Subject: A 200 W-class LED wash light for our rental range

Hello,

We rent lighting to small theatres, bands and event halls. We need an LED stage light that floods a stage or wall with one mixed colour. It must mix red, green, blue and white without coloured shadow edges, with at least 160 W going into the LEDs. We expect to buy 10,000 a year and want a factory cost of 70 euros or less.

At 3 m it should cover about 3 m. No direct light may leave more than 50 degrees off the beam's axis. It must give full output in a 30 °C hall, and may dim itself above that.

Crews stand it on the floor or hang it from a truss clamp with an M10 bolt, with no separate stand to carry. On the floor it must aim from level to 45 degrees up and stay upright on a 10 degree ramp. Hung, it must aim straight down. Both apply with straight XLR plugs fitted, 50 mm long and 19 mm thick. The aim must hold with a 0.5 kg barn door on the front. Hung, it must carry three times its weight without lasting bend. A separate safety wire point must take ten times the weight.

Our filter frames (199 mm wide, 1.5 mm thick) and barn doors (base 199 mm wide, up to 4 mm thick) must slide onto the front, both at once.

Control is DMX on three-pin XLR, in and out. It must also run alone, from stored programs or to music, set at the light. Mains is 100 to 240 V, through a fixed cord with a CEE 7/7 plug.

It is used indoors and dry, to IP20, with all touchable metal earthed. It should survive a 100 N shove on the front or on a plug, and a 60 N tug on the cord. Our cases have compartments 320 mm wide, 280 mm deep and 280 mm high. The limit on mass is 4.2 kg.

Regards,
Purchasing, rental division

---

**What the light has to carry**

I plan for 3.7 kg, or 36 N. Hung, three times that is 109 N through one clamp bolt; the safety wire sees 360 N. About 185 W into the LED leaves roughly 150 W as heat in a head that people handle. These loads, and the plugs behind the head, set most of the layout.

**One source, so one shadow**

Many small lensed LEDs would be easy to cool, but each colour leaves from its own place and draws its own shadow edge. I take one chip-on-board LED with all four colours inside a square of about 20 mm: 4 strings × 33 V × 1.4 A = 185 W.

A matte reflector, 141 mm across its mouth and 81 mm deep, blends the wide rays. From the corner of the emitter, direct light is cut off at atan((71 + 14.3) / 85.9) = 45 degrees. The reflector is spun from 1 mm pure aluminium, which is soft enough to spin and needs only a mandrel. There is no front glass: the use is dry, the LED runs on isolated 36 V, and leaving it out serves the cost.

**Getting 150 W out**

Without a fan, at about 6 W/m²K and 55 K above a 30 °C hall, the sink needs 0.45 m². In 1.5 mm fins on a 200 mm base that weighs about 1.6 kg, against 0.7 kg for a small sink with a fan. The light would reach 4.6 kg, over the limit.

So an 80 mm fan blows into an extruded 6063 sink. Its 14 channels, 34 mm deep and 140 mm long, give 14 × 2 × 34 × 140 = 0.13 m². A notch milled in the upper fins sends some fresh air to the power supply before the LED has warmed it. A sheet baffle behind the fan keeps warm air from circling back. A thermistor beside the LED lets the processor dim it.

**Standing and hanging on the same legs**

One yoke with a floor plate would do both jobs. But a 3 mm plate of the needed footprint, 195 × 218 mm, weighs 1.00 kg, and a second yoke 0.33 kg. The plate would take the light to 4.4 kg. I use two yokes on the same pivots: spread, they are a stand; folded, the outer one hangs from the clamp.

Both are 25 × 3 mm S235 strip, blanked, bent and powder coated. The outer crossbar, as part of a frame, carries about a sixth of load times span: 109 N × 218 mm / 6 = 4.0 N m. At the 10.5 mm bolt hole the section is 14.5 × 3² / 6 = 21.8 mm³, so the stress is 182 MPa against a yield of 235. Strip of 2.5 mm would see 262 MPa and bend.

The inner crossbar steps 9 mm toward the head, which leaves 11 mm for the clamp bolt's head and washer when the yokes are folded.

**Holding the aim by hand**

Each side has an M8 stud with a 50 mm knob. At 2 N m it pulls 2 / (0.2 × 0.008) = 1,250 N. On painted steel, with friction near 0.15, the two sides would hold only 3.4 N m. Plain NBR washers, 25 mm across, lie on both faces of the inner yoke's eyes. At friction 0.6 and a 9 mm radius each face holds 6.8 N m, so 13.5 N m for the tilt and as much for the spread. The weight spreads the legs with 36 N × 106 × 89 / 195 mm = 1.7 N m.

The knobs are PA6-GF30 moulded over the bolts, whose hexagon heads carry the torque.

**Two castings from one die**

A one-piece barrel cast along the beam would need side slides for its vents and accessory channels. I split the housing through the beam's axis and pull the die sideways, so vents, ribs and channels come free along the pull. Each half has tapped bosses on one edge and screw wells on the other, so the same part turned by 180 degrees closes on itself. One die for 20,000 castings a year is the largest choice made for the cost target. The alloy is A380 with 2.5 mm walls and 1 degree of draft on deep faces.

Each cheek ends in a rail with two channels. The inner one leaves 2.3 mm above the front screws for a filter frame; the outer one is 4.5 mm high for a barn door.

**Keeping plugs and cord off the crossbars**

The inner crossbar's nearest face is 150.5 mm from the pivot. With sockets on a flat panel, the plugs' outer corners would swing at 155 mm and strike it. A tray sunk 6 mm brings them to 148.8 mm. The sockets also sit 30 mm above the axis, so when the light hangs aimed down, the plugs pass 8 mm beside the 25 mm bar.

The cord leaves through an elbow gland. A 60 N tug on its 28 mm arm gives 1.7 N m, so two tabs lanced from the panel hold its hexagon.

**Power, control and the sheet parts**

A bought 36 V, 300 W supply feeds four buck regulators on a driver board. A control board carries the DMX receiver, processor, microphone, display and buttons. Both boards are still bare in the model; their circuits and parts have to be laid out before release. The mains passes a T4 A fuse and a terminal block.

A 2 mm galvanised carrier holds sink, supply, driver and the four posts for the front ring. Carrier, ring and rear panel are stamped; gasket, baffle and friction washers are cut with steel-rule dies. LED, fan, guard, sockets, gland, fuse holder, safety eye, feet and fasteners are bought.

**Order of assembly**

1. Screw the sink to the carrier; add paste, LED and sensor, then supply, driver, fan, baffle, guard and posts.
2. Fit out and wire the rear panel.
3. Press the nuts into the halves, lay the core in one, close the other, and drive the seam and carrier screws.
4. Connect and screw on the panel, with toothed washers under the screws' heads; add the safety eye.
5. Fit gasket, reflector and front ring.
6. Screw the feet to the outer yoke. Add friction washers, inner yoke, second washers, outer yoke, steel washers and knobs.

**Check against the brief**

Four changes called for below, one under accessories, one under IP20 and two under earthing, are not yet in the model that follows; all four hold up its release.

- LED power: met, 185 W against 160.
- Colour mixing and 3 m cover at 3 m: to be tested; I estimate a beam of 60 degrees.
- Direct light within 50 degrees: met, 45.
- Full output at 30 °C: to be tested. I expect dimming to begin between 32 and 37 °C, so there is little to spare.
- Level to 45 degrees up with plugs: met. Above about 55 degrees the DMX cables must bend round the rear crossbar, and near 78 the plugs reach the floor. The mains cord's run should be tried on the first lamp.
- Floor or truss clamp without a separate stand: met.
- Straight down when hung: met, 8 mm clear.
- 10 degree ramp: met against tipping; the weight shifts 24 mm and the nearer foot is 89 mm out. With the 0.15 taken above for painted steel, bare crossbars would slide, since the ramp asks for tan 10° = 0.18. So the outer crossbar stands on two rubber feet, 20 mm across and 5 mm high, screwed on near its ends, clear of the clamp. The inner one folds past it with 1.5 mm to spare and has no room for any, but even uphill the outer one carries (89 − 24) / 195 = 33% of the weight, and 0.33 × 0.6 + 0.67 × 0.15 = 0.30. The grip itself is to be tested.
- Holding aim: met by calculation. The barn door adds less than 1 N m, and friction of only 0.3 still holds 6.8 N m. The friction itself is to be tested.
- Three times the weight: met, 182 MPa.
- Safety wire: met for a pull straight back; 360 N puts about 50 MPa in the cast lug, against a yield near 160. A slanting pull loads it more and is to be tested.
- Accessories: met for fit, with 200 mm between the channels' floors for 199, but missed for keeping them in. There is no latch and the channels are open at both ends, so each accessory needs its own clip. If that is forgotten, a barn door can fall from a hung light, so the pocket at each seam of the housing needs a self-closing latch that holds both accessories by their edges. The brief gives only their width; the buyer must still give their length, and then the latch's catch and spring have to be worked out.
- DMX sockets in and out, mains range and plug: met.
- Stand-alone and music modes: to be tested. The panel has openings for display, buttons and microphone.
- IP20: met for the vents, 5.7 mm at most against 12.5. The display's opening is 13.6 mm high, and nothing closes it in the model yet; the display's fit there has to be worked out.
- Earthing: missed for the yokes and for the shells of the DMX sockets. The yokes are coated and sit on rubber, without a bond of their own. The earthed housing lies between them and the live parts inside it. Each yoke needs a sprung contact on a pivot bolt, which screws into the housing's nut; a lead would be pinched between the yokes. What has to be worked out is a contact that fits the 0.25 mm round the bolt or the 0.85 mm beside the eyes, meets bare metal and still presses with the knobs loose, and it is to be tested that way. Through coated parts alone, the housing, the front ring and the reflector would have no sure bond either. So toothed washers under the panel's screws cut through its paint, and the housing's threads are cut after painting. The ring is bare galvanised steel, which the posts, the carrier and its screws tie to the housing. The gasket presses the reflector's flange against it with about 1.7 MPa × 0.2 × 320 mm² = 109 N. These bonds are to be tested too, the reflector's again once the gasket has aged. The sockets' shells are painted and screwed to the painted panel, so each still needs a toothed washer under the head of one screw, and a bare thread for that screw.
- 100 N shove and 60 N tug: to be tested.
- Compartment: met, 274 mm wide over the knobs, 248 deep and 244 high, standing with the beam level, in 320 × 280 × 280.
- Mass: met, 3.7 kg against 4.2.
- 70 euros: not costed; castings, bought parts and assembly must be priced at 10,000 a year before release. The shared die, the open front and the standard supply serve it.

design.py (build123d, millimetres) builds the pieces and their assembly, and ends with product, the parts list, where each made piece names the folder of its shop programs. Its other words: bodies: what moves as one, the first standing still; joins: how the copies of a body hold; joints: a tree, each at 0 in the pose drawn; after: joints that move first; holds_by: the pair that keeps a setting, or hand, or load; lifted: off the floor for this move; stops: copies that meet at the end of a range; cables: drawn only; order: each copy with the way it comes from, and how far; show: about six seconds of the product at work; comes_out: pulls right out; yearly: how many are made in a year; spec: the ratings, loads, sizes and flows of such a product. Part 1 of 2:

FILE: design.py
"""200 W RGBW COB PAR wash light on a double yoke."""
from functools import cache
from math import acos, atan, cos, degrees, hypot, radians, sin, sqrt, tan

from build123d import *


# The head has its own frame: z along the beam and 0 at the front face, x along the pivots.
M3_CLEAR, M4_CLEAR, CLINCH_D = 3.4, 4.5, 4.2
# Housing
DRAFT = 1  # on the deep faces along the pull, so the front falls slightly toward the rails
SLOPE = tan(radians(DRAFT))
WALL, LENGTH = 2.5, 200
BARREL_R, BARREL_AXIS = 106, 255  # half axes of the barrel's ellipse
EDGE_R, PIVOT_Z, PAD_D, PAD_X = 1.2, -100, 40, 111.5
SPINE_Y, SPINE_X, SPINE_ARC, SPINE_FLANK, SPINE_END = 108, 39.5, 750, 21, -128
WAIST_X, WAIST_Z, WAIST_H = 30.5, -41, 23
CHEEK_X, CHEEK_EDGE, CHEEK_FLANK, CHEEK_END_R, CHEEK_END_Z, NIB_Z = 111, (107, 42), 27.5, 61, -62, -83
RAIL_H, LIP_X, LIP_Y, RAIL_HOLE = 14.5, 96.5, 40.5, (100.5, 29.5)
CHANNEL_X, CHANNEL_L, CHANNELS = 100, 97, [(-2, 5.2), (6.8, 11.3)]  # the inner one leaves 2.3 over the front screws
GRIP_X, GRIP_L, GRIPS = 108.3, 54, [(0, 110.9, 14), (11, 110.8, 6), (19.5, 110.2, 6)]  # y, crest and radius of each scallop
VENT_Z, VENT_W, VENT_Y = [-31.5 - 8.5 * k for k in range(3)], 3.5, (54, 95)
GROOVE_Z, GROOVE_W, GROOVE_DEPTH, GROOVE_X = [-17, *(-58 - 17.5 * k for k in range(5))], 1.6, 0.6, 53.5
LATCH_X, LATCH_Y, LATCH_SHELF, LATCH_END, TAB = 15.5, 98, (102, -9), (106.5, -28), (9.5, 102.5, -11.5)
INLET_Z, INLET_L = [-159.5 - 8 * k for k in range(4)], 92  # behind the baffle
SEAM_SCREWS, SEAM_FLOOR, WELL_D = [(95, -65), (90, -112)], 5, 8.8  # y and z
NUT_X, NUT_AF, NUT_H, NUT_HOLE = 107.5, 13, 6.5, 10  # M8 press nut with a knurled collar, and the floor of its pocket
LUG_W, RING_STOP, RING_PLAY = 9, (64.5, 62), 0.5  # lugs inside; four catch the front ring when it is pushed
EYE_AT, EYE_LUG, EYE_HOLE = (50, 19), (20, 5.5), 8  # the lug for the safety wire's eye, and the hole for its M6 press nut
# Optics
RING_R, RING_T, MOUTH_R, RING_GAP, WING_ROOT, WING_TIP, SCREW_R = 91.7, 1.5, 71, 1, 37, (95.5, 40), 80
REFLECTOR_T, THROAT_R, FLOOR_R, BULGE = 1, 17, 21, 3
FLANGE_R, POST_L, POST_AF = 76.7, 85, 5  # the four posts centre the reflector's flange
GASKET_D, GASKET_T, GASKET_SQUEEZED = 42.2, 4, 3.2
COB, COB_HOLES, PASTE_T = (56, 40, 2), (34, 34), 0.1
# Core
CARRIER_T, CARRIER_X, ARM_TIP, WINDOW, CARRIER_SCREW, COLLAR_H = 2, 95, 16, (76, 42), (89, 26), 1.3
CARRIER_Z = -RING_T - POST_L - CARRIER_T  # its rear face, and the face of the heat sink
SINK_L, SINK_BASE, SINK_H, SINK_WALL, FINS, FIN_ROOT, FIN_TIP, SINK_SCREW_X, SINK_TAP = 140, 8, 42, 6, 13, 1.7, 1.1, 60, 6
SINK_Y, NOZZLE, NOZZLE_R = -10, (56, 18, 14), 9  # sink and fan lie low to leave the supply room; a notch in the upper fins turns a fifth of the fresh air onto its parts
FAN, FAN_T, FAN_HOLES, FAN_TAP, GUARD_WIRE = 80, 25, 71.5, 11.5, 1.6  # standard 80 mm fan and guard
BAFFLE_R, BAFFLE_T, WIRE_X, WIRE_D = 80.5, 1, 60, 16  # one hole for the mains wires, one for the others
SUPPLY, SUPPLY_HOLES, SUPPLY_H, SUPPLY_LEADS, TERMINAL_X, TERMINAL_H = (101.6, 50.8), (95.25, 44.45), 25.4, 3, 46, 11  # standard 2 x 4 x 1 inch supply
LEG_Y, LEG_W, LEG_L, SENSOR_X, SENSOR_T = 41, 16, 59.5, -33, 0.8  # the legs' inner faces, from the middle of the sink
SUPPLY_SPACER, DRIVER_SPACER = 28, 8  # the supply's parts face the sink, 5 or more from all metal
BOARD_T, DRIVER = 1.6, (104, 53)
DRIVER_PLUGS = {"J1": (0, 20.5, -3.96, 0), "J2": (13, 20.5, 3.96, 0), "J3": (-46, 4, 0, -2)}  # first pin and step: 36 V, LED, dimming
COB_Z, FAN_Z, BOARD_Z = CARRIER_Z + PASTE_T + COB[2], CARRIER_Z - SINK_H, CARRIER_Z - 30.5
REFLECTOR_Z, BAFFLE_Z = COB_Z + GASKET_SQUEEZED + REFLECTOR_T, FAN_Z - FAN_T - BAFFLE_T
# Rear panel
PANEL_R, PANEL_T, PANEL_Z, PANEL_SCREW = 62.5, 1.5, 2 - LENGTH, 40
CONTROL, CONTROL_Y, CONTROL_HOLES, CONTROL_SPACER = (68, 42), -14, (60, 34), 8
CONTROL_Z = PANEL_Z + CONTROL_SPACER
CONTROL_PLUGS = {"J1": (-22.5, -7.5, 0, -2.5), "J2": (-30, 9, 0, -2), "J3": (-24, 9.5, 0, -2), "J4": (-29.5, -7.5, 0, -2.5), "J5": (-24, 0, 0, -2)}
DISPLAY, DISPLAY_Y, BUTTON_Y, BUTTON_PITCH, MIC = (41, 13.6), CONTROL_Y + 9, CONTROL_Y - 13, 11, (27, CONTROL_Y)
XLR_X, XLR_Y, XLR_D, XLR_HOLES = 14, 30, 24, [(9.5, 12), (-9.5, -12)]  # D-size XLR cut-out: seen from outside, its screws lie top left and bottom right
TRAY, TRAY_R, TRAY_H = (58, 33), 4, 6  # the sockets are sunk, and lie high so that their plugs miss the crossbar when the lamp hangs
GLAND_AT, FUSE_AT, EARTH_AT = (0, -49), (26, -46), [(-23, -47), (50, -27)]  # the cord's earth has the first stud to itself
M12_CLEAR, FUSE_FLATS, KEEPER, KEEPER_X = 12.3, 11, (8, 5), 8.4  # flats keep the fuse holder from turning, and two lanced tabs the gland's hexagon
ELBOW_H, ELBOW_L = 12, 28  # the cord leaves sideways, so that it clears the floor at any tilt
BLOCK, BLOCK_AT, BLOCK_PITCH = (22, 17, 7), (48, -3), 8  # terminal block: earth, neutral, live
SLOT_W, SLOT_Y, SLOTS = 4, 10, [(-40, 34), (-47, 34), (-54, 26)]  # x and length of the air inlets
# Yokes and knobs
STRIP_W, STRIP_T, BEND_R, EYE_L, PIVOT_D, CLAMP_D = 25, 3, 4.5, 24, 8.5, 10.5  # the clamp hole takes an M10 bolt
FRICTION_T, FRICTION_SQUEEZED, WASHER_T = 1, 0.85, 1.6  # plain, dry rubber on both sides of the inner yoke's eyes takes the knobs' whole force
INNER_X = PAD_X + FRICTION_SQUEEZED + STRIP_T / 2
OUTER_X = INNER_X + FRICTION_SQUEEZED + STRIP_T
OUTER_L, INNER_L, STEP = 166, 161, 9  # the crossbars pass each other with 1.5 to spare
OUTER_PATH = [(OUTER_X, STRIP_W / 2), (OUTER_X, -EYE_L), (109, -OUTER_L)]  # half of the strip's middle line, x and z
INNER_PATH = [(INNER_X, STRIP_W / 2), (INNER_X, -EYE_L), (102, -INNER_L), (57, -INNER_L), (37, STEP - INNER_L)]
KNOB_R, KNOB_ROOT_R, KNOB_SCOOP_R, KNOB_T, KNOB_DOME_R, KNOB_RIM, HUB_D, HUB_L = 25, 12, 14.5, 10.5, 95, 1.8, 16, 6
BOLT_L, BOLT_Z = 30, HUB_L + WALL
PLUG_R = 18
KNOB_X = OUTER_X + STRIP_T / 2 + WASHER_T
FOOT_D, FOOT_H, FOOT_FLOOR, FOOT_X = 20, 5, 2, 85  # rubber feet under the outer crossbar, clear of the clamp; their screws end flush with its inner face
OUTER_LEAN, BEAM_RISE = 41.2, 40
PIVOT_H = (OUTER_L + STRIP_T / 2 + FOOT_H) * cos(radians(OUTER_LEAN)) + FOOT_D / 2 * sin(radians(OUTER_LEAN))
INNER_LEAN = degrees(acos(PIVOT_H / hypot(INNER_L + STRIP_T / 2, STRIP_W / 2)) + atan(STRIP_W / 2 / (INNER_L + STRIP_T / 2)))
PIVOT = Pos(0, 0, PIVOT_H)
HEAD = PIVOT * Rot(90 - BEAM_RISE, 0, 0) * Pos(0, 0, -PIVOT_Z)
SIDES, BASE = (1, -1), (Align.CENTER, Align.CENTER, Align.MIN)


def corners(x, y):
    return [(i * x, j * y) for i in SIDES for j in SIDES]


def grid(size):
    return corners(size[0] / 2, size[1] / 2)


def barrel_r(z):
    return BARREL_R * sqrt(1 - (z / BARREL_AXIS) ** 2)


POSTS = [(SCREW_R, 0), (0, SCREW_R), (-SCREW_R, 0), (0, -SCREW_R)]
SINK_SCREWS = [(s * SINK_SCREW_X, 0) for s in SIDES] + [(x, y + SINK_Y) for x, y in grid((COB[0], FAN_HOLES))]
SINK_TAPS = [(x, y - SINK_Y) for x, y in grid(COB_HOLES) + [(SENSOR_X, 0)] + SINK_SCREWS]  # M3 in the face
FAN_SCREWS = [(x, y + SINK_Y) for x, y in grid((FAN_HOLES, FAN_HOLES))]
BAFFLE_HOLES = [([(0, SINK_Y)], FAN - 4), (FAN_SCREWS, M3_CLEAR), ([(s * WIRE_X, 0) for s in SIDES], WIRE_D)]
BUTTONS = [((k - 1.5) * BUTTON_PITCH, BUTTON_Y) for k in range(4)]
SPACERS = [(x, y + CONTROL_Y) for x, y in grid(CONTROL_HOLES)]
BLOCK_SCREWS = [(BLOCK_AT[0] + s * BLOCK_PITCH / 2, BLOCK_AT[1]) for s in SIDES]
XLR_AT, SAFETY_AT = [(-XLR_X, XLR_Y), (XLR_X, XLR_Y)], (-EYE_AT[0], -EYE_AT[1])
XLR_SCREWS = [(x + u, y + v) for x, y in XLR_AT for u, v in XLR_HOLES]
TRAY_HOLES = [(XLR_AT, XLR_D), (XLR_SCREWS, M3_CLEAR)]
PANEL_HOLES = [(corners(PANEL_SCREW, PANEL_SCREW), M3_CLEAR), (SPACERS + BLOCK_SCREWS, CLINCH_D), (BUTTONS, 4.5), ([MIC], 2), ([GLAND_AT], M12_CLEAR), (EARTH_AT, 4), ([SAFETY_AT], 6.6)]


# ---- Housing half: one die gives both halves; it opens along x
@cache
def barrel(inset):
    with BuildPart() as part:
        with BuildSketch(Plane.XZ):
            Ellipse(BARREL_R - inset, BARREL_AXIS - inset)
            with Locations((0, 1)):
                Rectangle(2 * BARREL_R, LENGTH + 5, align=Align.MAX, mode=Mode.INTERSECT)
        revolve(axis=Axis.Z)
    return part.part


def spines(inset):
    """The raised bands along both seams, with a waist at the vents."""
    top, x, lean = SPINE_Y - inset, SPINE_X - inset * 0.7, tan(radians(SPINE_FLANK))
    with BuildPart() as part:
        with BuildSketch(Plane.XY.offset(1)) as section:
            Polygon((-1, top - 30), (x + 30 * lean, top - 30), (x, top - x * SLOPE), (-1, top + SLOPE), align=None)
            fillet(section.vertices().sort_by_distance((x, top, 0))[0], EDGE_R)
        revolve(axis=Axis((0, SPINE_Y - SPINE_ARC, 1), (-1, 0, 0)), revolution_arc=12)
        split(bisect_by=Plane((0, 0, SPINE_END + inset), z_dir=(-3 * SLOPE, 0, 1)))
        with BuildSketch(Plane((WAIST_X - inset, SPINE_Y - 1, WAIST_Z), x_dir=(-lean, 1, 0), z_dir=(1, lean, 0))):
            Rectangle(80, WAIST_H + 2 * inset)
        extrude(amount=20, taper=-2 * DRAFT, mode=Mode.SUBTRACT)
        mirror(about=Plane.XZ)
    return part.part


def cheek(inset):
    """The crowned side that carries rail and pivot."""
    x, y = CHEEK_EDGE[0] - inset, CHEEK_EDGE[1] - inset * 0.6
    root = (x - 45, y + 45 * tan(radians(CHEEK_FLANK)))
    with BuildPart() as part:
        with BuildSketch(Plane.XY.offset(RAIL_H + 1)) as section:
            with BuildLine():
                ThreePointArc((x, -y), (CHEEK_X - inset, 0), (x, y))
                Polyline((x, y), root, (root[0], -root[1]), (x, -y))
            make_face()
            fillet(section.vertices().group_by(Axis.X)[-1], EDGE_R)
        extrude(amount=-LENGTH)
        with BuildSketch(Plane.YZ.offset(CHEEK_X + 1)):
            SlotCenterToCenter(-2 * CHEEK_END_Z, 2 * (CHEEK_END_R - inset * 1.1), rotation=90)
        extrude(amount=-55, taper=-CHEEK_FLANK, mode=Mode.INTERSECT)
    return part.part


@cache
def housing_skin():
    """The outside of a half, with all that the cavity forms."""
    with BuildPart() as grooves:
        with BuildSketch(Plane.YZ.offset(GROOVE_X - 10)):
            for z in GROOVE_Z:
                end = sqrt(barrel_r(z) ** 2 - GROOVE_X ** 2)
                with Locations([(s * (end + VENT_Y[0]) / 2, z) for s in SIDES]):
                    SlotOverall(end - VENT_Y[0], GROOVE_W)
        extrude(amount=55, taper=-DRAFT)
        add(barrel(GROOVE_DEPTH), mode=Mode.SUBTRACT)
    with BuildPart() as part:
        add(barrel(0))
        add(grooves.part, mode=Mode.SUBTRACT)
        add([spines(0), cheek(0)])
        with BuildSketch(Plane.XZ):  # drafted front and rear, and the block of the rail
            x, far = LIP_X - 0.5, CHEEK_X + 5
            Polygon((0, 0), (0, -LENGTH), (far, far * SLOPE - LENGTH), (far, RAIL_H - (far - x) * SLOPE), (x, RAIL_H), (x, -x * SLOPE), align=None)
        extrude(amount=SPINE_Y + 5, both=True, mode=Mode.INTERSECT)
        fillet(part.edges().filter_by(lambda e: abs((e @ 0.5).Z + (e @ 0.5).X * SLOPE) < 0.01 and 1 < (e @ 0.5).X < LIP_X - 5), 0.8)
        with BuildSketch(Plane.YZ.offset(PAD_X)):  # pivot pad
            with Locations((0, PIVOT_Z)):
                Circle(PAD_D / 2)
        extrude(amount=-2, taper=-20)
        for s in SIDES:  # nibs on the cheek's edges
            with BuildSketch(Plane.XZ.offset(s * (CHEEK_EDGE[1] - 1))):
                with Locations((CHEEK_EDGE[0] - 1.5, NIB_Z)):
                    Polygon((0, 0), (3.7, 0.4), (1, 14), (0, 14), align=None)
            extrude(amount=1.5, both=True)
        with BuildSketch(Plane.XY.offset(RAIL_H + 1)):  # scalloped grip
            with Locations((GRIP_X, 0)):
                Rectangle(6, GRIP_L, align=(Align.MIN, Align.CENTER))
            for y, crest, r in GRIPS:
                with Locations([(crest - 0.1 - r, v) for v in {y, -y}]):
                    Circle(r, mode=Mode.SUBTRACT)
        extrude(amount=-RAIL_H, mode=Mode.SUBTRACT)
        with BuildSketch(Plane.YZ.offset(CHANNEL_X - 1)):  # sunk field on the rail
            with Locations((0, RAIL_H + 1.3)):
                Rectangle(2 * RAIL_HOLE[1] + 4, 4)
        extrude(amount=15, taper=-DRAFT, mode=Mode.SUBTRACT)
        with BuildSketch(Plane.YZ.offset(WAIST_X + 6)):  # air outlets
            with Locations([(s * sum(VENT_Y) / 2, z) for s in SIDES for z in VENT_Z]):
                SlotOverall(VENT_Y[1] - VENT_Y[0], VENT_W)
        extrude(amount=58, taper=-DRAFT, mode=Mode.SUBTRACT)
        with BuildSketch(Plane.YZ.offset(50)):  # air inlets
            with Locations([(0, z) for z in INLET_Z]):
                SlotOverall(INLET_L, VENT_W + 1)
        extrude(amount=35, taper=-DRAFT, mode=Mode.SUBTRACT)
        with BuildSketch(Plane.YZ.offset(SEAM_FLOOR)):  # wells for the seam screws
            with Locations([(-y, z) for y, z in SEAM_SCREWS]):
                Circle(WELL_D / 2)
        extrude(amount=55, taper=-DRAFT, mode=Mode.SUBTRACT)
    return part.part


def ring_outline(grow):
    r, (x, y) = RING_R + grow, (WING_TIP[0] + grow, WING_TIP[1] + grow * 1.5)
    root = (r * cos(radians(WING_ROOT)), r * sin(radians(WING_ROOT)))
    with BuildSketch() as outline:
        Circle(r)
        Polygon((-x, y), (-x, -y), (-root[0], -root[1]), (root[0], -root[1]), (x, -y), (x, y), root, (-root[0], root[1]), align=None)
        fillet(outline.vertices().filter_by(lambda v: abs(v.X) > x - 0.1), 3)
    return outline.sketch


@cache
def housing_room():
    """The inside of a half, with all that the core forms."""
    shelf, end, out, start = LATCH_SHELF, LATCH_END, SPINE_Y + 4, LIP_X - 8.5
    with BuildPart() as latches:  # pockets for the accessory latch
        for s in SIDES:
            with BuildSketch(Plane.YZ):
                Polygon([(s * y, z) for y, z in [(LATCH_Y, 3), (LATCH_Y, shelf[1]), shelf, end, (out, end[1]), (out, 3)]][::s], align=None)
            extrude(amount=LATCH_X, taper=DRAFT)
        with BuildSketch(Plane.YZ.offset(TAB[0])):  # tab and pip that keep a latch
            with Locations((-TAB[1], TAB[2])):
                Rectangle(20, 20, align=(Align.MAX, Align.MIN))
        extrude(amount=10, taper=-2 * DRAFT, mode=Mode.SUBTRACT)
        with Locations((LATCH_X, TAB[1] + 0.5, -1.5)):
            Sphere(1.1, mode=Mode.SUBTRACT)
        with BuildSketch(Plane.YZ):  # cored out sideways
            with Locations([(s * (LATCH_Y + 3.6), shelf[1] + 3.1) for s in SIDES]):
                Rectangle(7.2, 6.2)
        extrude(amount=SPINE_X - 4, taper=DRAFT)
    with BuildPart() as part:
        add([barrel(WALL), spines(WALL), cheek(WALL)])
        with BuildSketch(Plane.YZ):
            with Locations((0, -WALL)):
                Rectangle(3 * SPINE_Y, LENGTH - WALL - 6, align=(Align.CENTER, Align.MAX))
        extrude(amount=CHEEK_X, taper=DRAFT, mode=Mode.INTERSECT)
        with BuildSketch(Plane.XY.offset(-2 * WALL)):  # front opening
            add(ring_outline(RING_GAP))
        extrude(amount=RAIL_H + 4 * WALL)
        with Locations((0, 0, -LENGTH)):  # rear opening
            Cylinder(PANEL_R + 0.5, 20)
        for low, high in CHANNELS:  # two channels for a filter frame and a barn door, cored out behind
            for width, x in ((CHANNEL_L, CHANNEL_X), (2 * RAIL_HOLE[1] + 7, GRIP_X - WALL)):
                with BuildSketch(Plane.YZ.offset(x)):
                    with Locations((0, (low + high) / 2)):
                        Rectangle(width, high - low - (x - CHANNEL_X) * 0.1)
                extrude(amount=start - x, taper=-DRAFT)
        with BuildSketch(Plane.XY.offset(3)):  # lead-ins of the lips
            Polygon((start, LIP_Y), (LIP_X, LIP_Y), (LIP_X + 6, LIP_Y + 7.5), (start, LIP_Y + 7.5), align=None)
            mirror(about=Plane.XZ)
        extrude(amount=RAIL_H)
        split(bisect_by=Plane.YZ)
        for s in SIDES:  # walls behind the latch pockets
            with BuildSketch(Plane.YZ):
                Polygon([(s * y, z) for y, z in [(LATCH_Y - WALL, 0), (LATCH_Y - WALL, shelf[1] - WALL), (shelf[0] - 2, shelf[1] - WALL), (end[0] - 2, end[1] - WALL), (out, end[1] - WALL), (out, 0)]][::s], align=None)
            extrude(amount=50, taper=-DRAFT, mode=Mode.SUBTRACT)
        add(latches.part)
        with BuildSketch(Plane.YZ):  # seam bosses, tied to the wall
            for y, z in SEAM_SCREWS:
                with Locations((y, z)):
                    Circle(4)
                    Rectangle(12, WALL, align=(Align.MIN, Align.CENTER))
                with Locations((-y - 4, z)):
                    SlotCenterToCenter(8, WELL_D + 2 * WALL)
        extrude(amount=60, taper=-DRAFT, mode=Mode.SUBTRACT)
        with BuildSketch(Plane.YZ.offset(NUT_X - NUT_H)):  # boss and pocket of the pivot nut
            with Locations((0, PIVOT_Z)):
                Circle(10.5)
        extrude(amount=10, taper=-3 * DRAFT, mode=Mode.SUBTRACT)
        with BuildSketch(Plane.YZ.offset(NUT_X)):
            with Locations((0, PIVOT_Z)):
                RegularPolygon(NUT_AF / 2 + 0.15, 6, major_radius=False)
        extrude(amount=-8, taper=-2 * DRAFT)
        for (x, y), z, thick in ((CARRIER_SCREW, CARRIER_Z - 3, 5.8), ((PANEL_SCREW, PANEL_SCREW), PANEL_Z + PANEL_T + 2.5, 4.8), (RING_STOP, -RING_T - RING_PLAY - 1.5, 3)):  # lugs
            with BuildSketch(Plane.YZ.offset(x - LUG_W / 2)):
                with Locations([(s * y, z) for s in SIDES]):
                    Rectangle(LUG_W, thick)
            extrude(amount=25, taper=-0.6 * DRAFT, mode=Mode.SUBTRACT)
        with BuildSketch(Plane.YZ.offset(EYE_AT[0] - EYE_HOLE)):  # lug for the safety eye
            with Locations((EYE_AT[1], PANEL_Z + PANEL_T + 0.15)):
                RectangleRounded(*EYE_LUG, 1, align=(Align.CENTER, Align.MIN))
        extrude(amount=28, taper=-0.6 * DRAFT, mode=Mode.SUBTRACT)
    return part.part

def housing_holes():
    """Drilled after casting, with the threads cut after painting to leave them bare: place, direction, diameter, depth, and whether it is tapped."""
    return [((PAD_X, 0, PIVOT_Z), (-1, 0, 0), NUT_HOLE, 8, False),
            *[((0, y, z), (1, 0, 0), 4, 10, True) for y, z in SEAM_SCREWS],
            *[((0, -y, z), (1, 0, 0), M4_CLEAR, SEAM_FLOOR + 2, False) for y, z in SEAM_SCREWS],
            *[((CARRIER_SCREW[0], s * CARRIER_SCREW[1], CARRIER_Z), (0, 0, -1), 4, 9, True) for s in SIDES],
            *[((PANEL_SCREW, s * PANEL_SCREW, PANEL_Z + PANEL_T), (0, 0, 1), 3, 7.5, True) for s in SIDES],
            ((*EYE_AT, PANEL_Z + PANEL_T), (0, 0, 1), EYE_HOLE, EYE_LUG[1] + 3, False),
            *[((RAIL_HOLE[0], s * RAIL_HOLE[1], RAIL_H), (0, 0, -1), 3, 4, False) for s in SIDES]]


def make_housing_half():
    with BuildPart() as part:
        add(housing_skin())
        add(housing_room(), mode=Mode.SUBTRACT)
        for at, along, d, depth, _ in housing_holes():
            with Locations(Plane(at, z_dir=along)):
                Cylinder(d / 2, depth, align=BASE, mode=Mode.SUBTRACT)
    return part.part


# ---- Optics
def make_front_ring():
    with BuildPart() as part:
        with BuildSketch():
            add(ring_outline(0))
            Circle(MOUTH_R, mode=Mode.SUBTRACT)
            with Locations(POSTS):
                Circle(M3_CLEAR / 2, mode=Mode.SUBTRACT)
        extrude(amount=RING_T)
    return part.part


def reflector_profile():
    """The bright side, r and z from the floor of the throat."""
    depth, rim = -RING_T - REFLECTOR_Z, MOUTH_R - 0.3
    with BuildLine() as line:
        Line((THROAT_R, 0), (FLOOR_R, 0))
        SagittaArc((FLOOR_R, 0), (rim, depth), -BULGE)
        Line((rim, depth), (FLANGE_R, depth))
        fillet(line.vertices().sort_by(Axis.X)[1], 2 * REFLECTOR_T)
        fillet(line.vertices().sort_by(Axis.X)[-2], 3 * REFLECTOR_T)
    return line.wire()

def make_reflector():
    with BuildPart() as part:
        with BuildSketch(Plane.XZ):
            with BuildLine():
                add(reflector_profile())
                offset(amount=REFLECTOR_T, side=Side.RIGHT)
            make_face()
        revolve(axis=Axis.Z)
    return part.part


def ring(outside, bore, thick):
    with BuildPart() as part:
        Cylinder(outside / 2, thick, align=BASE)
        Hole(bore / 2)
    return part.part


def make_throat_gasket():  # silicone of 40 Shore A between the LED's screws; it presses the reflector against the ring
    return ring(GASKET_D, 2 * THROAT_R, GASKET_T)


# ---- Core
def sink_section():
    half = (FAN_HOLES - SINK_WALL) / 2
    pitch = (2 * half + FIN_ROOT) / (FINS + 1)
    with BuildSketch() as section:
        Rectangle(FAN_HOLES + SINK_WALL, SINK_H, align=(Align.CENTER, Align.MAX))
        with Locations((0, -SINK_BASE)), GridLocations(pitch, 0, FINS + 1, 1):
            root, tip = (pitch - FIN_ROOT) / 2, (pitch - FIN_TIP) / 2
            Polygon((root, 0), (-root, 0), (-tip, SINK_BASE - SINK_H), (tip, SINK_BASE - SINK_H), align=None, mode=Mode.SUBTRACT)
        fillet(section.vertices().group_by(Axis.Y)[1], 1.2)
        fillet(section.vertices().group_by(Axis.Y)[0], 0.5)
    return section.sketch


def make_heat_sink():
    with BuildPart() as part:
        with BuildSketch(Plane.YZ):
            add(sink_section())
        extrude(amount=SINK_L / 2, both=True)
        with Locations(SINK_TAPS):
            Hole(1.5, SINK_TAP)
        with Locations(Plane((0, 0, -SINK_H), z_dir=(0, 0, -1))), Locations(grid((FAN_HOLES, FAN_HOLES))):
            Hole(1.5, FAN_TAP)
        with BuildSketch(Plane.XY.offset(-SINK_H)):  # the supply's nozzle
            with Locations((0, (FAN_HOLES + SINK_WALL) / 2)):
                RectangleRounded(NOZZLE[0], 2 * NOZZLE[1], NOZZLE_R)
        extrude(amount=NOZZLE[2], mode=Mode.SUBTRACT)
    return part.part


def leg_root(side):
    """How far from the beam's axis the legs' bends begin, above (1) or below (-1)."""
    return LEG_Y - CARRIER_T + side * SINK_Y


def carrier_quarter(side):
    """A quarter of the flat plate: an arm to the housing's lugs, the root of a leg between its reliefs, and an arm for a post."""
    outer, inner, arm, y = (SUPPLY_HOLES[0] + LEG_W) / 2, (SUPPLY_HOLES[0] - LEG_W) / 2, CARRIER_SCREW[1] + 7, leg_root(side)
    points = [(CARRIER_X, arm, 4), (SCREW_R, arm, 4), (outer + 4, y - 3, 2), (outer, y - 3, 1), (outer, y, 0), (inner, y, 0), (inner, y - 3, 1), (inner - 3, y - 3, 1),
              (inner - 3, y + 3, 4), (ARM_TIP / 2, SCREW_R + 7, 4)]
    with BuildSketch() as plate:
        Polygon([(x, side * y) for x, y, _ in [(0, 0, 0), (CARRIER_X, 0, 0), *points, (0, SCREW_R + 7, 0)]][::side], align=None)
        for x, y, r in points:
            if r:
                fillet(plate.vertices().sort_by_distance((x, side * y, 0))[0], r)
    return plate.sketch


def make_carrier():
    with BuildPart() as part:
        for s in SIDES:
            extrude(carrier_quarter(s), CARRIER_T, dir=(0, 0, 1))
            with BuildSketch(Plane.YZ.offset(SUPPLY_HOLES[0] / 2)):  # a leg for supply or driver board
                with BuildLine():
                    FilletPolyline((s * (leg_root(s) - 1), 0), (SINK_Y + s * LEG_Y, 0), (SINK_Y + s * LEG_Y, -LEG_L), radius=CARRIER_T)
                    offset(amount=CARRIER_T, side=Side.LEFT if s > 0 else Side.RIGHT)
                make_face()
            extrude(amount=LEG_W / 2, both=True)
        fillet(part.edges().filter_by(Axis.Y).group_by(Axis.Z)[0], 2)
        with Locations(Plane.XZ), Locations([(x, BOARD_Z - CARRIER_Z + y) for x, y in grid(SUPPLY_HOLES)]):
            Hole(CLINCH_D / 2)
        mirror(about=Plane.YZ)
        with Locations([(x, y, -COLLAR_H) for x, y in POSTS]):  # tapped collars
            Cylinder((3 + CARRIER_T) / 2, COLLAR_H, align=BASE)
        with BuildSketch():
            RectangleRounded(*WINDOW, 4)
            for places, d in ((POSTS, 3), (SINK_SCREWS, M3_CLEAR), (corners(*CARRIER_SCREW), M4_CLEAR)):
                with Locations(places):
                    Circle(d / 2)
        extrude(amount=CARRIER_T, both=True, mode=Mode.SUBTRACT)
    return part.part


def make_baffle():
    """Parts the fan's intake from its outflow, so that the air goes in at the rear and out at the front."""
    with BuildPart() as part:
        with BuildSketch():
            Circle(BAFFLE_R)
            for places, d in BAFFLE_HOLES:
                with Locations(places):
                    Circle(d / 2, mode=Mode.SUBTRACT)
        extrude(amount=BAFFLE_T)
    return part.part


def board(size, holes):
    with BuildPart() as part:
        with BuildSketch():
            RectangleRounded(*size, 2)
            with Locations(grid(holes)):
                Circle(1.6, mode=Mode.SUBTRACT)
        extrude(amount=BOARD_T)
    return part.part


def make_driver_board():
    return board(DRIVER, SUPPLY_HOLES)


def make_control_board():
    return board(CONTROL, CONTROL_HOLES)


def fuse_cutout():
    with BuildSketch() as cutout, Locations(FUSE_AT):
        Circle(M12_CLEAR / 2)
        Rectangle(M12_CLEAR + 1, FUSE_FLATS + 0.3, mode=Mode.INTERSECT)
    return cutout.sketch


def make_rear_panel():
    with BuildPart() as part:
        Cylinder(PANEL_R, PANEL_T, align=BASE)
        for z, mode in ((PANEL_T, Mode.ADD), (0, Mode.SUBTRACT)):  # embossed tray for the sockets
            with BuildSketch(Plane.XY.offset(z + TRAY_H)), Locations((0, XLR_Y)):
                RectangleRounded(*TRAY, TRAY_R)
            with BuildSketch(Plane.XY.offset(z)), Locations((0, XLR_Y)):
                RectangleRounded(TRAY[0] + 2 * TRAY_H, TRAY[1] + 2 * TRAY_H, TRAY_R + TRAY_H)
            loft(mode=mode)
        with BuildSketch():
            add(fuse_cutout())
            with Locations((0, DISPLAY_Y)):
                RectangleRounded(*DISPLAY, 1)
            for places, d in PANEL_HOLES + TRAY_HOLES:
                with Locations(places):
                    Circle(d / 2)
            for x, length in SLOTS:
                with Locations((x, SLOT_Y)):
                    SlotOverall(length, SLOT_W, rotation=90)
        extrude(amount=TRAY_H + PANEL_T, mode=Mode.SUBTRACT)
        with Locations((*GLAND_AT, PANEL_T / 2)), PolarLocations(KEEPER_X, 2):  # the gland's keepers
            Box(KEEPER[1], KEEPER[0], PANEL_T, align=(Align.MIN, Align.CENTER, Align.CENTER), mode=Mode.SUBTRACT)
            Cylinder(PANEL_T / 2, KEEPER[0], rotation=(90, 0, 0))
            Box(PANEL_T, KEEPER[0], KEEPER[1], align=(Align.CENTER, Align.CENTER, Align.MAX))
    return part.part


# ---- Stand
def yoke(path):
    with BuildPart() as part:
        with BuildLine(Plane.XZ):
            FilletPolyline(*path, *[(-x, z) for x, z in path[::-1]], radius=BEND_R + STRIP_T / 2)
        with BuildSketch(Plane.XY.offset(path[0][1])):
            with Locations((path[0][0], 0)):
                Rectangle(STRIP_T, STRIP_W)
        sweep()
        with BuildSketch(Plane.YZ):  # round eyes
            Rectangle(STRIP_W + 2, STRIP_W, align=(Align.CENTER, Align.MIN))
            Circle(STRIP_W / 2, mode=Mode.SUBTRACT)
            Circle(PIVOT_D / 2)
        extrude(amount=KNOB_X, both=True, mode=Mode.SUBTRACT)
        Hole(CLAMP_D / 2)
    return part.part


def make_outer_yoke():
    return yoke(OUTER_PATH) - [Pos(s * FOOT_X, 0, -OUTER_L) * rod(3, -STRIP_T, STRIP_T) for s in SIDES]  # tapped for the feet


def make_inner_yoke():
    return yoke(INNER_PATH)


def make_friction_washer():
    return ring(STRIP_W, PIVOT_D, FRICTION_T)


def knob_outline(inset):
    with BuildSketch() as lobes:
        Circle(KNOB_R - inset)
        with PolarLocations(KNOB_ROOT_R + KNOB_SCOOP_R, 4, 45):
            Circle(KNOB_SCOOP_R + inset, mode=Mode.SUBTRACT)
        fillet(lobes.vertices().filter_by(lambda v: abs(v.X * v.Y) > 1), 2 - inset / 2)
    return lobes.sketch


def knob_lobes():
    with BuildPart() as part:
        with BuildSketch(Plane.XY.offset(HUB_L)):
            add(knob_outline(0))
        extrude(amount=KNOB_T, taper=DRAFT)
        with Locations((0, 0, HUB_L + KNOB_T - 0.1 - KNOB_DOME_R)):
            Sphere(KNOB_DOME_R, rotation=(0, 90, 0), mode=Mode.INTERSECT)
        fillet(part.faces().filter_by(GeomType.SPHERE).edges(), 0.8)
    return part.part


def knob_hub():
    with BuildPart() as part:
        Cone(HUB_D / 2, HUB_D / 2 + HUB_L * SLOPE, HUB_L, align=BASE)
    return part.part


def knob_pockets():  # the lobes are hollow from behind, inside a narrow rim
    with BuildPart() as part:
        with BuildSketch(Plane.XY.offset(HUB_L)):
            add(knob_outline(KNOB_RIM))
            Circle(KNOB_ROOT_R - 1.5, mode=Mode.SUBTRACT)
        extrude(amount=KNOB_T - 2 * WALL, taper=DRAFT)
    return part.part


def make_knob():
    with BuildPart() as part:
        add([knob_lobes(), knob_hub()])
        add([knob_pockets(), Pos(0, 0, BOLT_Z) * make_knob_bolt()], mode=Mode.SUBTRACT)
    return part.part


# ---- Bought parts
def hexagon(flats, bore, high):
    with BuildPart() as part:
        with BuildSketch():
            RegularPolygon(flats / 2, 6, major_radius=False)
        extrude(amount=high)
        if bore:
            Hole(bore / 2)
    return part.part


def rod(d, low, high):
    with BuildPart() as part, Locations((0, 0, low)):
        Cylinder(d / 2, high - low, align=BASE)
    return part.part


def make_knob_bolt():
    return hexagon(13, 0, 5.3) + rod(8, -BOLT_L, 0)


def press_nut(d, flats, high, hole):  # the knurl, 0.25 larger, cuts into the hole and is drawn at the hole's size
    return Pos(0, 0, -high) * hexagon(flats, d, high) + ring(hole, d, 1.8)


def screw(d, length):  # ISO 7045
    head, high = {3: (5.6, 2.4), 4: (8, 3.1)}[d]
    with BuildPart() as part:
        Cylinder(head / 2, high, align=BASE)
        fillet(part.edges().sort_by(Axis.Z)[-1], high * 0.55)
        add(rod(d, -length, 0))
        with BuildSketch(Plane.XY.offset(high)):
            Rectangle(d, d / 4)
            Rectangle(d / 4, d)
        extrude(amount=-high / 2, mode=Mode.SUBTRACT)
    return part.part


def make_foot():
    return ring(FOOT_D, M3_CLEAR, FOOT_H) - rod(7, FOOT_FLOOR, FOOT_H)


def make_post():
    return hexagon(POST_AF, 0, POST_L) + rod(3, -6, 0) - rod(3, POST_L - 9, POST_L)


def make_cob():
    with BuildPart() as part:
        Box(*COB, align=BASE)
        with Locations(grid(COB_HOLES)):
            Hole(M3_CLEAR / 2)
        with BuildSketch(Plane.XY.offset(COB[2])):  # dam round the dies
            RectangleRounded(24.5, 23.5, 2)
            Rectangle(21.5, 20.5, mode=Mode.SUBTRACT)
            with Locations((0, -3.2)), GridLocations(2, 2, 10, 7):
                Rectangle(1.1, 1.1)
        extrude(amount=0.5)
    return part.part


def make_paste():
    with BuildPart() as part:
        Box(COB[0], COB[1], PASTE_T, align=BASE)
        with Locations(grid(COB_HOLES)):
            Hole(M3_CLEAR / 2)
    return part.part


def make_phosphor():
    return Pos(0, 7, COB[2]) * Box(20.5, 5.8, 0.5, align=BASE)


def make_sensor():
    return ring(7, 3.2, SENSOR_T) + Pos(0, -9, 0) * Box(4, 12, SENSOR_T, align=BASE) + Pos(0, -11, 0) * Box(4, 8, 3.5, align=BASE)


def make_fan():
    with BuildPart() as part:
        with BuildSketch():
            RectangleRounded(FAN, FAN, 5)
            Circle(FAN / 2 - 2, mode=Mode.SUBTRACT)
            with Locations(grid((FAN_HOLES, FAN_HOLES))):
                Circle(2.1, mode=Mode.SUBTRACT)
        extrude(amount=-FAN_T)
        with BuildSketch():
            Circle(15)
            Rectangle(FAN - 2, 4)
            Rectangle(4, FAN - 2)
        extrude(amount=-3)
        add(rod(4, -15, 0))
    return part.part


def make_fan_rotor():
    with BuildPart() as part:
        Cylinder(15, 20)
        with PolarLocations(24.5, 7):
            Box(23, 20, 1.2, rotation=(40, 0, 0))
        with Locations((0, 0, 10)):
            Hole(2.05, 11.6)
    return part.part


def make_fan_guard():
    reach = FAN_HOLES / sqrt(2)
    with BuildPart() as part:
        with PolarLocations(reach, 4, 45):  # eyes
            Cylinder(2 + GUARD_WIRE, GUARD_WIRE, align=BASE)
        with Locations((0, 0, GUARD_WIRE / 2)), PolarLocations(reach / 2 + 3, 4, 45):  # spokes
            Box(reach - 6, GUARD_WIRE, GUARD_WIRE)
        with PolarLocations(reach, 4, 45):
            Hole(2)
        with Locations((0, 0, 1.3 * GUARD_WIRE)):
            for r in range(8, FAN // 2, 6):
                Torus(r, GUARD_WIRE / 2)
    return part.part


def make_supply():
    with BuildPart() as part:
        with BuildSketch(Plane.XY.offset(-SUPPLY_LEADS)):  # the whole room that parts and leads may take: all but the screws' corners
            Rectangle(*SUPPLY)
            with Locations(grid(SUPPLY)):
                Rectangle(20, 20, mode=Mode.SUBTRACT)
        extrude(amount=SUPPLY_H)
        add(board(SUPPLY, SUPPLY_HOLES))
        with Locations([(s * TERMINAL_X, 0, TERMINAL_H) for s in SIDES]):  # over the mains and DC terminals
            Box(10, 28, SUPPLY_H, align=BASE, mode=Mode.SUBTRACT)
    return part.part


def make_terminal_block():
    with BuildPart() as part:
        Box(*BLOCK, align=BASE)
        with GridLocations(BLOCK_PITCH, 9, 3, 2):
            Cylinder(2.6, 2 * BLOCK[2], align=BASE)
        with GridLocations(BLOCK_PITCH, 0, 2, 1):
            Hole(1.6)
    return part.part


def make_safety_eye():
    return rod(6, -13, 0) + rod(17, 0, 5) + Pos(0, 0, 15) * Rot(90, 0, 0) * Torus(11, 3)


def xlr(male):
    with BuildPart() as part:
        with BuildSketch():
            RectangleRounded(26, 31, 3.5)
            with Locations(XLR_HOLES):
                Circle(1.5, mode=Mode.SUBTRACT)
        extrude(amount=4)
        with Locations((0, 0, -3)):
            Cylinder(11.8, 24, align=BASE)
            Cylinder(9.7, 17, align=BASE, mode=Mode.SUBTRACT)
            if not male:
                Cylinder(7.9, 17, align=BASE)
            with PolarLocations(4, 3, 180, 270):
                Cylinder(1.2, 15 + 3 * male, align=BASE, mode=Mode.ADD if male else Mode.SUBTRACT)
        with Locations((0, 0, 21)), PolarLocations(4, 3, 180, 270):
            Cylinder(1, 5, align=BASE)
    return part.part


def make_gland():  # an elbow; its dome nut grips the cord
    corner, outlet = Pos(0, 0, ELBOW_H), Pos(0, 0, ELBOW_H) * Rot(0, -90, 0)
    nut = rod(12, 0, 12) + rod(16.8, 12, ELBOW_L - 5) + Pos(0, 0, ELBOW_L - 5) * Cone(8.4, 6, 5, align=BASE)
    return Rot(0, 0, 30) * hexagon(15, 0, 3.5) + rod(12, -8, ELBOW_H) + corner * Box(14, 14, 14) + outlet * nut - rod(8, -8, ELBOW_H + 4) - outlet * rod(6, 0, ELBOW_L)


def make_fuse_holder():
    return rod(15, 0, 3) + rod(11, 0, 9) + (rod(12, -10, 0) & Box(13, FUSE_FLATS, 20)) + rod(10, -24, 0) + Pos(0, 0, -26) * Box(3, 0.6, 6) + Pos(4.7, 0, -23) * Box(0.6, 3, 8)


def make_plug():  # CEE 7/7
    return Cone(4.5, 9, 20, align=BASE) + Pos(0, 0, 20) * Cone(12, PLUG_R, 14, align=BASE) + rod(2 * PLUG_R, 34, 52) + [Pos(s * 9.5, 0, 0) * rod(4.8, 52, 71) for s in SIDES]


FLIP = Rot(180, 0, 0)
HALVES = [HEAD, HEAD * Rot(0, 0, 180)]
FEET = [PIVOT * Rot(-OUTER_LEAN, 0, 0) * Pos(s * FOOT_X, 0, -OUTER_L - STRIP_T / 2) * FLIP for s in SIDES]
AXLES = [PIVOT * Rot(0, 90 * s, 0) for s in SIDES]
KNOBS = [axle * Rot(0, 0, turn) * Pos(0, 0, KNOB_X) for axle, turn in zip(AXLES, (34, 2))]
BAYS = [HEAD * Pos(0, SINK_Y + s * LEG_Y, BOARD_Z) * Rot(-90 * s, 0, 0) for s in SIDES]
SUPPLY_AT, DRIVER_AT = BAYS[0] * Pos(0, 0, SUPPLY_SPACER + BOARD_T) * FLIP, BAYS[1] * Pos(0, 0, DRIVER_SPACER)
GLAND = HEAD * Pos(*GLAND_AT, PANEL_Z) * FLIP
LUGS = [HEAD * Pos(x, y, PANEL_Z + PANEL_T) * Rot(0, 0, -90) for x, y in EARTH_AT]
PLUG = Pos(-260, 15, PLUG_R) * Rot(90, 0, 0) * Rot(0, -90, 0)


def on_head(places, z, turn=Location()):
    return [HEAD * Pos(x, y, z) * turn for x, y in places]


if __name__ == "__main__":
    half, knob, bolt, post, friction = make_housing_half(), make_knob(), make_knob_bolt(), make_post(), make_friction_washer()
    m3x6, m3x8, m3x12, m3x35, m4x8, m4x12 = screw(3, 6), screw(3, 8), screw(3, 12), screw(3, 35), screw(4, 8), screw(4, 12)
    inside = PANEL_Z + PANEL_T
    assembly = Compound(children=[
        PIVOT * Rot(-OUTER_LEAN, 0, 0) * make_outer_yoke(),  # Outer yoke-1
        PIVOT * Rot(INNER_LEAN, 0, 0) * make_inner_yoke(),  # Inner yoke-1
        *[place * make_foot() for place in FEET],  # Foot
        *[place * Pos(0, 0, FOOT_FLOOR) * screw(3, 5) for place in FEET],  # Foot screw
        *[place * half for place in HALVES],  # Housing half
        *[place * Pos(NUT_X, 0, PIVOT_Z) * Plane.YZ.location * press_nut(8, NUT_AF, NUT_H, NUT_HOLE) for place in HALVES],  # Pivot nut
        HEAD * Pos(*SAFETY_AT, inside + EYE_LUG[1] + 0.25) * FLIP * press_nut(6, 10, 5, EYE_HOLE),  # Eye nut-1
        *[place * Pos(SEAM_FLOOR, -y, z) * Rot(0, 90, 0) * m4x12 for place in HALVES for y, z in SEAM_SCREWS],  # Seam screw
        *[axle * Pos(0, 0, x) * friction for x in (INNER_X - STRIP_T / 2 - FRICTION_T, INNER_X + STRIP_T / 2) for axle in AXLES],  # Friction washer
        *[place * Pos(0, 0, -WASHER_T) * ring(16, 8.4, WASHER_T) for place in KNOBS],  # Knob washer
        *[place * knob for place in KNOBS],  # Knob

        *[place * Pos(0, 0, BOLT_Z) * bolt for place in KNOBS],  # Knob bolt
        HEAD * Pos(0, 0, -RING_T) * make_front_ring(),  # Front ring-1
        *[place * ring(7, 3.2, 0.5) for place in on_head(POSTS, 0)],  # Front washer
        *[place * m3x8 for place in on_head(POSTS, 0.5)],  # Front screw
        *[HEAD * Rot(0, 0, 90 * k) * Pos(SCREW_R, 0, -RING_T - POST_L) * Rot(0, 0, 30) * post for k in range(4)],  # Post
        HEAD * Pos(0, 0, REFLECTOR_Z) * make_reflector(),  # Reflector-1
        HEAD * Pos(0, 0, COB_Z) * make_throat_gasket(),  # Throat gasket-1
        HEAD * Pos(0, 0, CARRIER_Z) * make_paste(),  # Thermal paste-1
        HEAD * Pos(0, 0, CARRIER_Z + PASTE_T) * make_cob(),  # COB LED-1
        HEAD * Pos(0, 0, CARRIER_Z + PASTE_T) * make_phosphor(),  # LED phosphor-1
        *[place * m3x6 for place in on_head(grid(COB_HOLES), COB_Z)],  # LED screw
        HEAD * Pos(SENSOR_X, 0, CARRIER_Z + SENSOR_T) * screw(3, 5),  # Sensor screw-1
        HEAD * Pos(SENSOR_X, 0, CARRIER_Z) * make_sensor(),  # Thermistor-1
        HEAD * Pos(0, SINK_Y, CARRIER_Z) * make_heat_sink(),  # Heat sink-1
        HEAD * Pos(0, 0, CARRIER_Z) * make_carrier(),  # Carrier-1
        *[place * m3x6 for place in on_head(SINK_SCREWS, CARRIER_Z + CARRIER_T)],  # Sink screw
        *[place * m4x8 for place in on_head(corners(*CARRIER_SCREW), CARRIER_Z + CARRIER_T)],  # Carrier screw
        HEAD * Pos(0, SINK_Y, FAN_Z) * make_fan(),  # Fan-1
        HEAD * Pos(0, SINK_Y, FAN_Z - 13.5) * make_fan_rotor(),  # Fan rotor-1
        HEAD * Pos(0, 0, BAFFLE_Z) * make_baffle(),  # Baffle-1
        HEAD * Pos(0, SINK_Y, BAFFLE_Z) * FLIP * make_fan_guard(),  # Fan guard-1
        *[place * m3x35 for place in on_head(FAN_SCREWS, BAFFLE_Z - GUARD_WIRE, FLIP)],  # Fan screw
        SUPPLY_AT * make_supply(),  # Power supply-1
        DRIVER_AT * make_driver_board(),  # Driver board-1
        *[BAYS[0] * Pos(x, y) * ring(CLINCH_D, 3, SUPPLY_SPACER) for x, y in grid(SUPPLY_HOLES)],  # Supply standoff
        *[BAYS[1] * Pos(x, y) * ring(CLINCH_D, 3, DRIVER_SPACER) for x, y in grid(SUPPLY_HOLES)],  # Carrier standoff
        *[bay * Pos(x, y, z + BOARD_T) * m3x6 for bay, z in zip(BAYS, (SUPPLY_SPACER, DRIVER_SPACER)) for x, y in grid(SUPPLY_HOLES)],  # Bay screw
        HEAD * Pos(0, 0, PANEL_Z) * make_rear_panel(),  # Rear panel-1
        *[place * ring(6, 3.2, 0.5) for place in on_head(corners(PANEL_SCREW, PANEL_SCREW), PANEL_Z, FLIP)],  # Panel washer
        *[place * m3x6 for place in on_head(corners(PANEL_SCREW, PANEL_SCREW), PANEL_Z - 0.5, FLIP)],  # Panel screw
        HEAD * Pos(*SAFETY_AT, PANEL_Z) * FLIP * make_safety_eye(),  # Safety eye-1

        *[place * ring(CLINCH_D, 3, CONTROL_SPACER) for place in on_head(SPACERS + BLOCK_SCREWS, PANEL_Z)],  # Panel standoff
        HEAD * Pos(*BLOCK_AT, CONTROL_Z) * make_terminal_block(),  # Terminal block-1
        *[place * m3x12 for place in on_head(BLOCK_SCREWS, CONTROL_Z + BLOCK[2])],  # Block screw
        HEAD * Pos(0, CONTROL_Y, CONTROL_Z) * make_control_board(),  # Control board-1
        *[place * m3x6 for place in on_head(SPACERS, CONTROL_Z + BOARD_T)],  # Board screw
        HEAD * Pos(*XLR_AT[0], inside + TRAY_H) * xlr(male=True),  # DMX in socket-1
        HEAD * Pos(*XLR_AT[1], inside + TRAY_H) * xlr(male=False),  # DMX out socket-1
        *[place * m3x6 for place in on_head(XLR_SCREWS, PANEL_Z + TRAY_H, FLIP)],  # Socket screw
        GLAND * make_gland(),  # Cable gland-1
        HEAD * Pos(*GLAND_AT, inside) * hexagon(15, 12, 3),  # Gland nut-1
        HEAD * Pos(*FUSE_AT, PANEL_Z) * FLIP * make_fuse_holder(),  # Fuse holder-1
        HEAD * Pos(*FUSE_AT, inside) * hexagon(15, 12, 3),  # Holder nut-1
        *[place * rod(4, 0, 12) for place in on_head(EARTH_AT, PANEL_Z)],  # Earth stud
        *[place * ring(8, 4.3, 0.5) for place in LUGS],  # Toothed washer
        *[place * Pos(0, 0, 0.5) * (ring(8, 4.3, 0.8) + Pos(0, -7, 0) * Box(3.5, 8, 0.8, align=BASE)) for place in LUGS],  # Earth terminal
        *[place * Pos(0, 0, 1.3) * hexagon(7, 4, 3.2) for place in LUGS],  # Earth nut
        PLUG * make_plug(),  # Mains plug-1
    ])

BLACK = "#121214 paint"


def made(folder, material, finish):
    return {"folder": folder, "material": material, "finish": finish}


def thread(male, d, pitch, z0, z1, x=0, y=0):
    return {"male": male, "d": d, "pitch": pitch, "from": [x, y, z0], "to": [x, y, z1]}


XLR_THREADS = [thread(False, 3, 0.5, 0, 4, x, y) for x, y in XLR_HOLES]
X, UP, BEAM, SOLE = Vector(1, 0, 0), HEAD.y_axis.direction, HEAD.z_axis.direction, FEET[0].z_axis.direction


def copies(name, *numbers):
    return [f"{name}-{n}" for n in numbers or (1,)]


def four(name):
    return copies(name, 1, 2, 3, 4)


def put(names, way=BEAM, travel=40):
    return {"put": names, "from": way, "travel": travel}


def listed(steps):
    return [name for step in steps for name in step["put"]]


CORE = [put(["Carrier-1"]), put(four("Supply standoff"), -UP, 30), put(four("Carrier standoff"), UP, 10), put(["Heat sink-1"], -BEAM, 70), put(copies("Sink screw", *range(1, 7))),
        put(["Thermal paste-1"]), put(["COB LED-1", "LED phosphor-1"]), put(["Thermistor-1"]), put(four("LED screw") + ["Sensor screw-1"]),
        put(["Power supply-1"], UP, 60), put(four("Bay screw"), UP, 50), put(["Driver board-1"], -UP, 60), put(copies("Bay screw", 5, 6, 7, 8), -UP, 50),
        put(["Fan-1", "Fan rotor-1"], -BEAM), put(["Baffle-1"], -BEAM), put(["Fan guard-1"], -BEAM), put(four("Fan screw"), -BEAM), put(four("Post"))]
CLINCHED = copies("Panel standoff", *range(1, 7)) + copies("Earth stud", 1, 2)
PANEL = [put(["Rear panel-1"]), put(CLINCHED, -BEAM), *[put(copies(name, 1, 2)) for name in ("Toothed washer", "Earth terminal", "Earth nut")],
         put(["Cable gland-1", "Fuse holder-1"], -BEAM), put(["Gland nut-1", "Holder nut-1"]), put(["DMX in socket-1", "DMX out socket-1"]), put(four("Socket screw"), -BEAM),
         put(["Terminal block-1"]), put(copies("Block screw", 1, 2)), put(["Control board-1"]), put(four("Board screw"))]
STAND = [put(["Outer yoke-1"]), put(copies("Foot", 1, 2), SOLE, 30), put(copies("Foot screw", 1, 2), SOLE, 30)]
LEG = [put(["Friction washer-1"], X), put(["Friction washer-2"], -X), put(["Inner yoke-1"], (0, sin(radians(INNER_LEAN)), -cos(radians(INNER_LEAN))), 150),
       put(["Friction washer-3"], X), put(["Friction washer-4"], -X)]
SHELLS = [[put(copies("Housing half", n)), put(copies("Pivot nut", n), X * -s, 120)] for n, s in zip((1, 2), SIDES)]
SHELLS[1] += [put(["Eye nut-1"], BEAM, 10)]
SEAM = [put(copies("Seam screw", 1, 2), X, 120), put(copies("Seam screw", 3, 4), -X, 120), put(four("Carrier screw"), BEAM, 120)]
FRONT = [put(four("Panel washer"), -BEAM), put(four("Panel screw") + ["Safety eye-1"], -BEAM), put(["Throat gasket-1"], BEAM, 110), put(["Reflector-1"], BEAM, 110), put(["Front ring-1"]), put(four("Front washer")), put(four("Front screw"))]
HANDLES = [[put(copies("Knob bolt", n)), put(copies("Knob", n), X * s)] for n, s in zip((1, 2), SIDES)]


def on(place, *point):
    return (place * Pos(*point)).position


def terminal(side, y):
    return on(SUPPLY_AT, side * TERMINAL_X, y, TERMINAL_H)


def pole(number, side):
    return on(HEAD, BLOCK_AT[0] + (number - 1) * BLOCK_PITCH, BLOCK_AT[1] + side * BLOCK[1] / 2, CONTROL_Z + BLOCK[2] / 2)


def pin(place, plug, number):
    x, y, dx, dy = plug
    return on(place, x + number * dx, y + number * dy, BOARD_T)


def lead(colour, d, start, way, end, lane=0):
    """A wire in the head, from terminal to terminal; wires that share a way lie in lanes."""
    points = [start, *[on(HEAD, x + lane * d, y, z) for x, y, z in way], end]
    return {"d": d, "finish": f"{colour} plastic", "through": [["head", p, (points[min(k + 1, len(points) - 1)] - points[max(k - 1, 0)]).normalized()] for k, p in enumerate(points)]}


def through_baffle(x, y):
    return [(x, y, BAFFLE_Z + 6), (x, y, BAFFLE_Z - 5)]


CONTROLS, CORD_END, EARTHS = HEAD * Pos(0, CONTROL_Y, CONTROL_Z), on(GLAND, 0, 0, -12), [on(place, 0, -10, 1.3) for place in LUGS]
MAINS_WAY = [(51, 11, -176), *through_baffle(WIRE_X - 2, 0)[::-1], (61, 26, -142), (61, 39, -131), (51, 42, -121)]
SOCKETS = [on(HEAD, x, y, PANEL_Z + PANEL_T + TRAY_H + 25) for x, y in XLR_AT]
CORD_WAY = [((-60, 48, 11), (-1, -0.1, -0.55)), ((-104, 45, 3), (-1, 0.1, 0)), ((-187, 95, 3), (-1, 0.1, 0)), ((-218, 58, 3), (-0.4, -1, 0))]
OUTLET = -GLAND.x_axis.direction
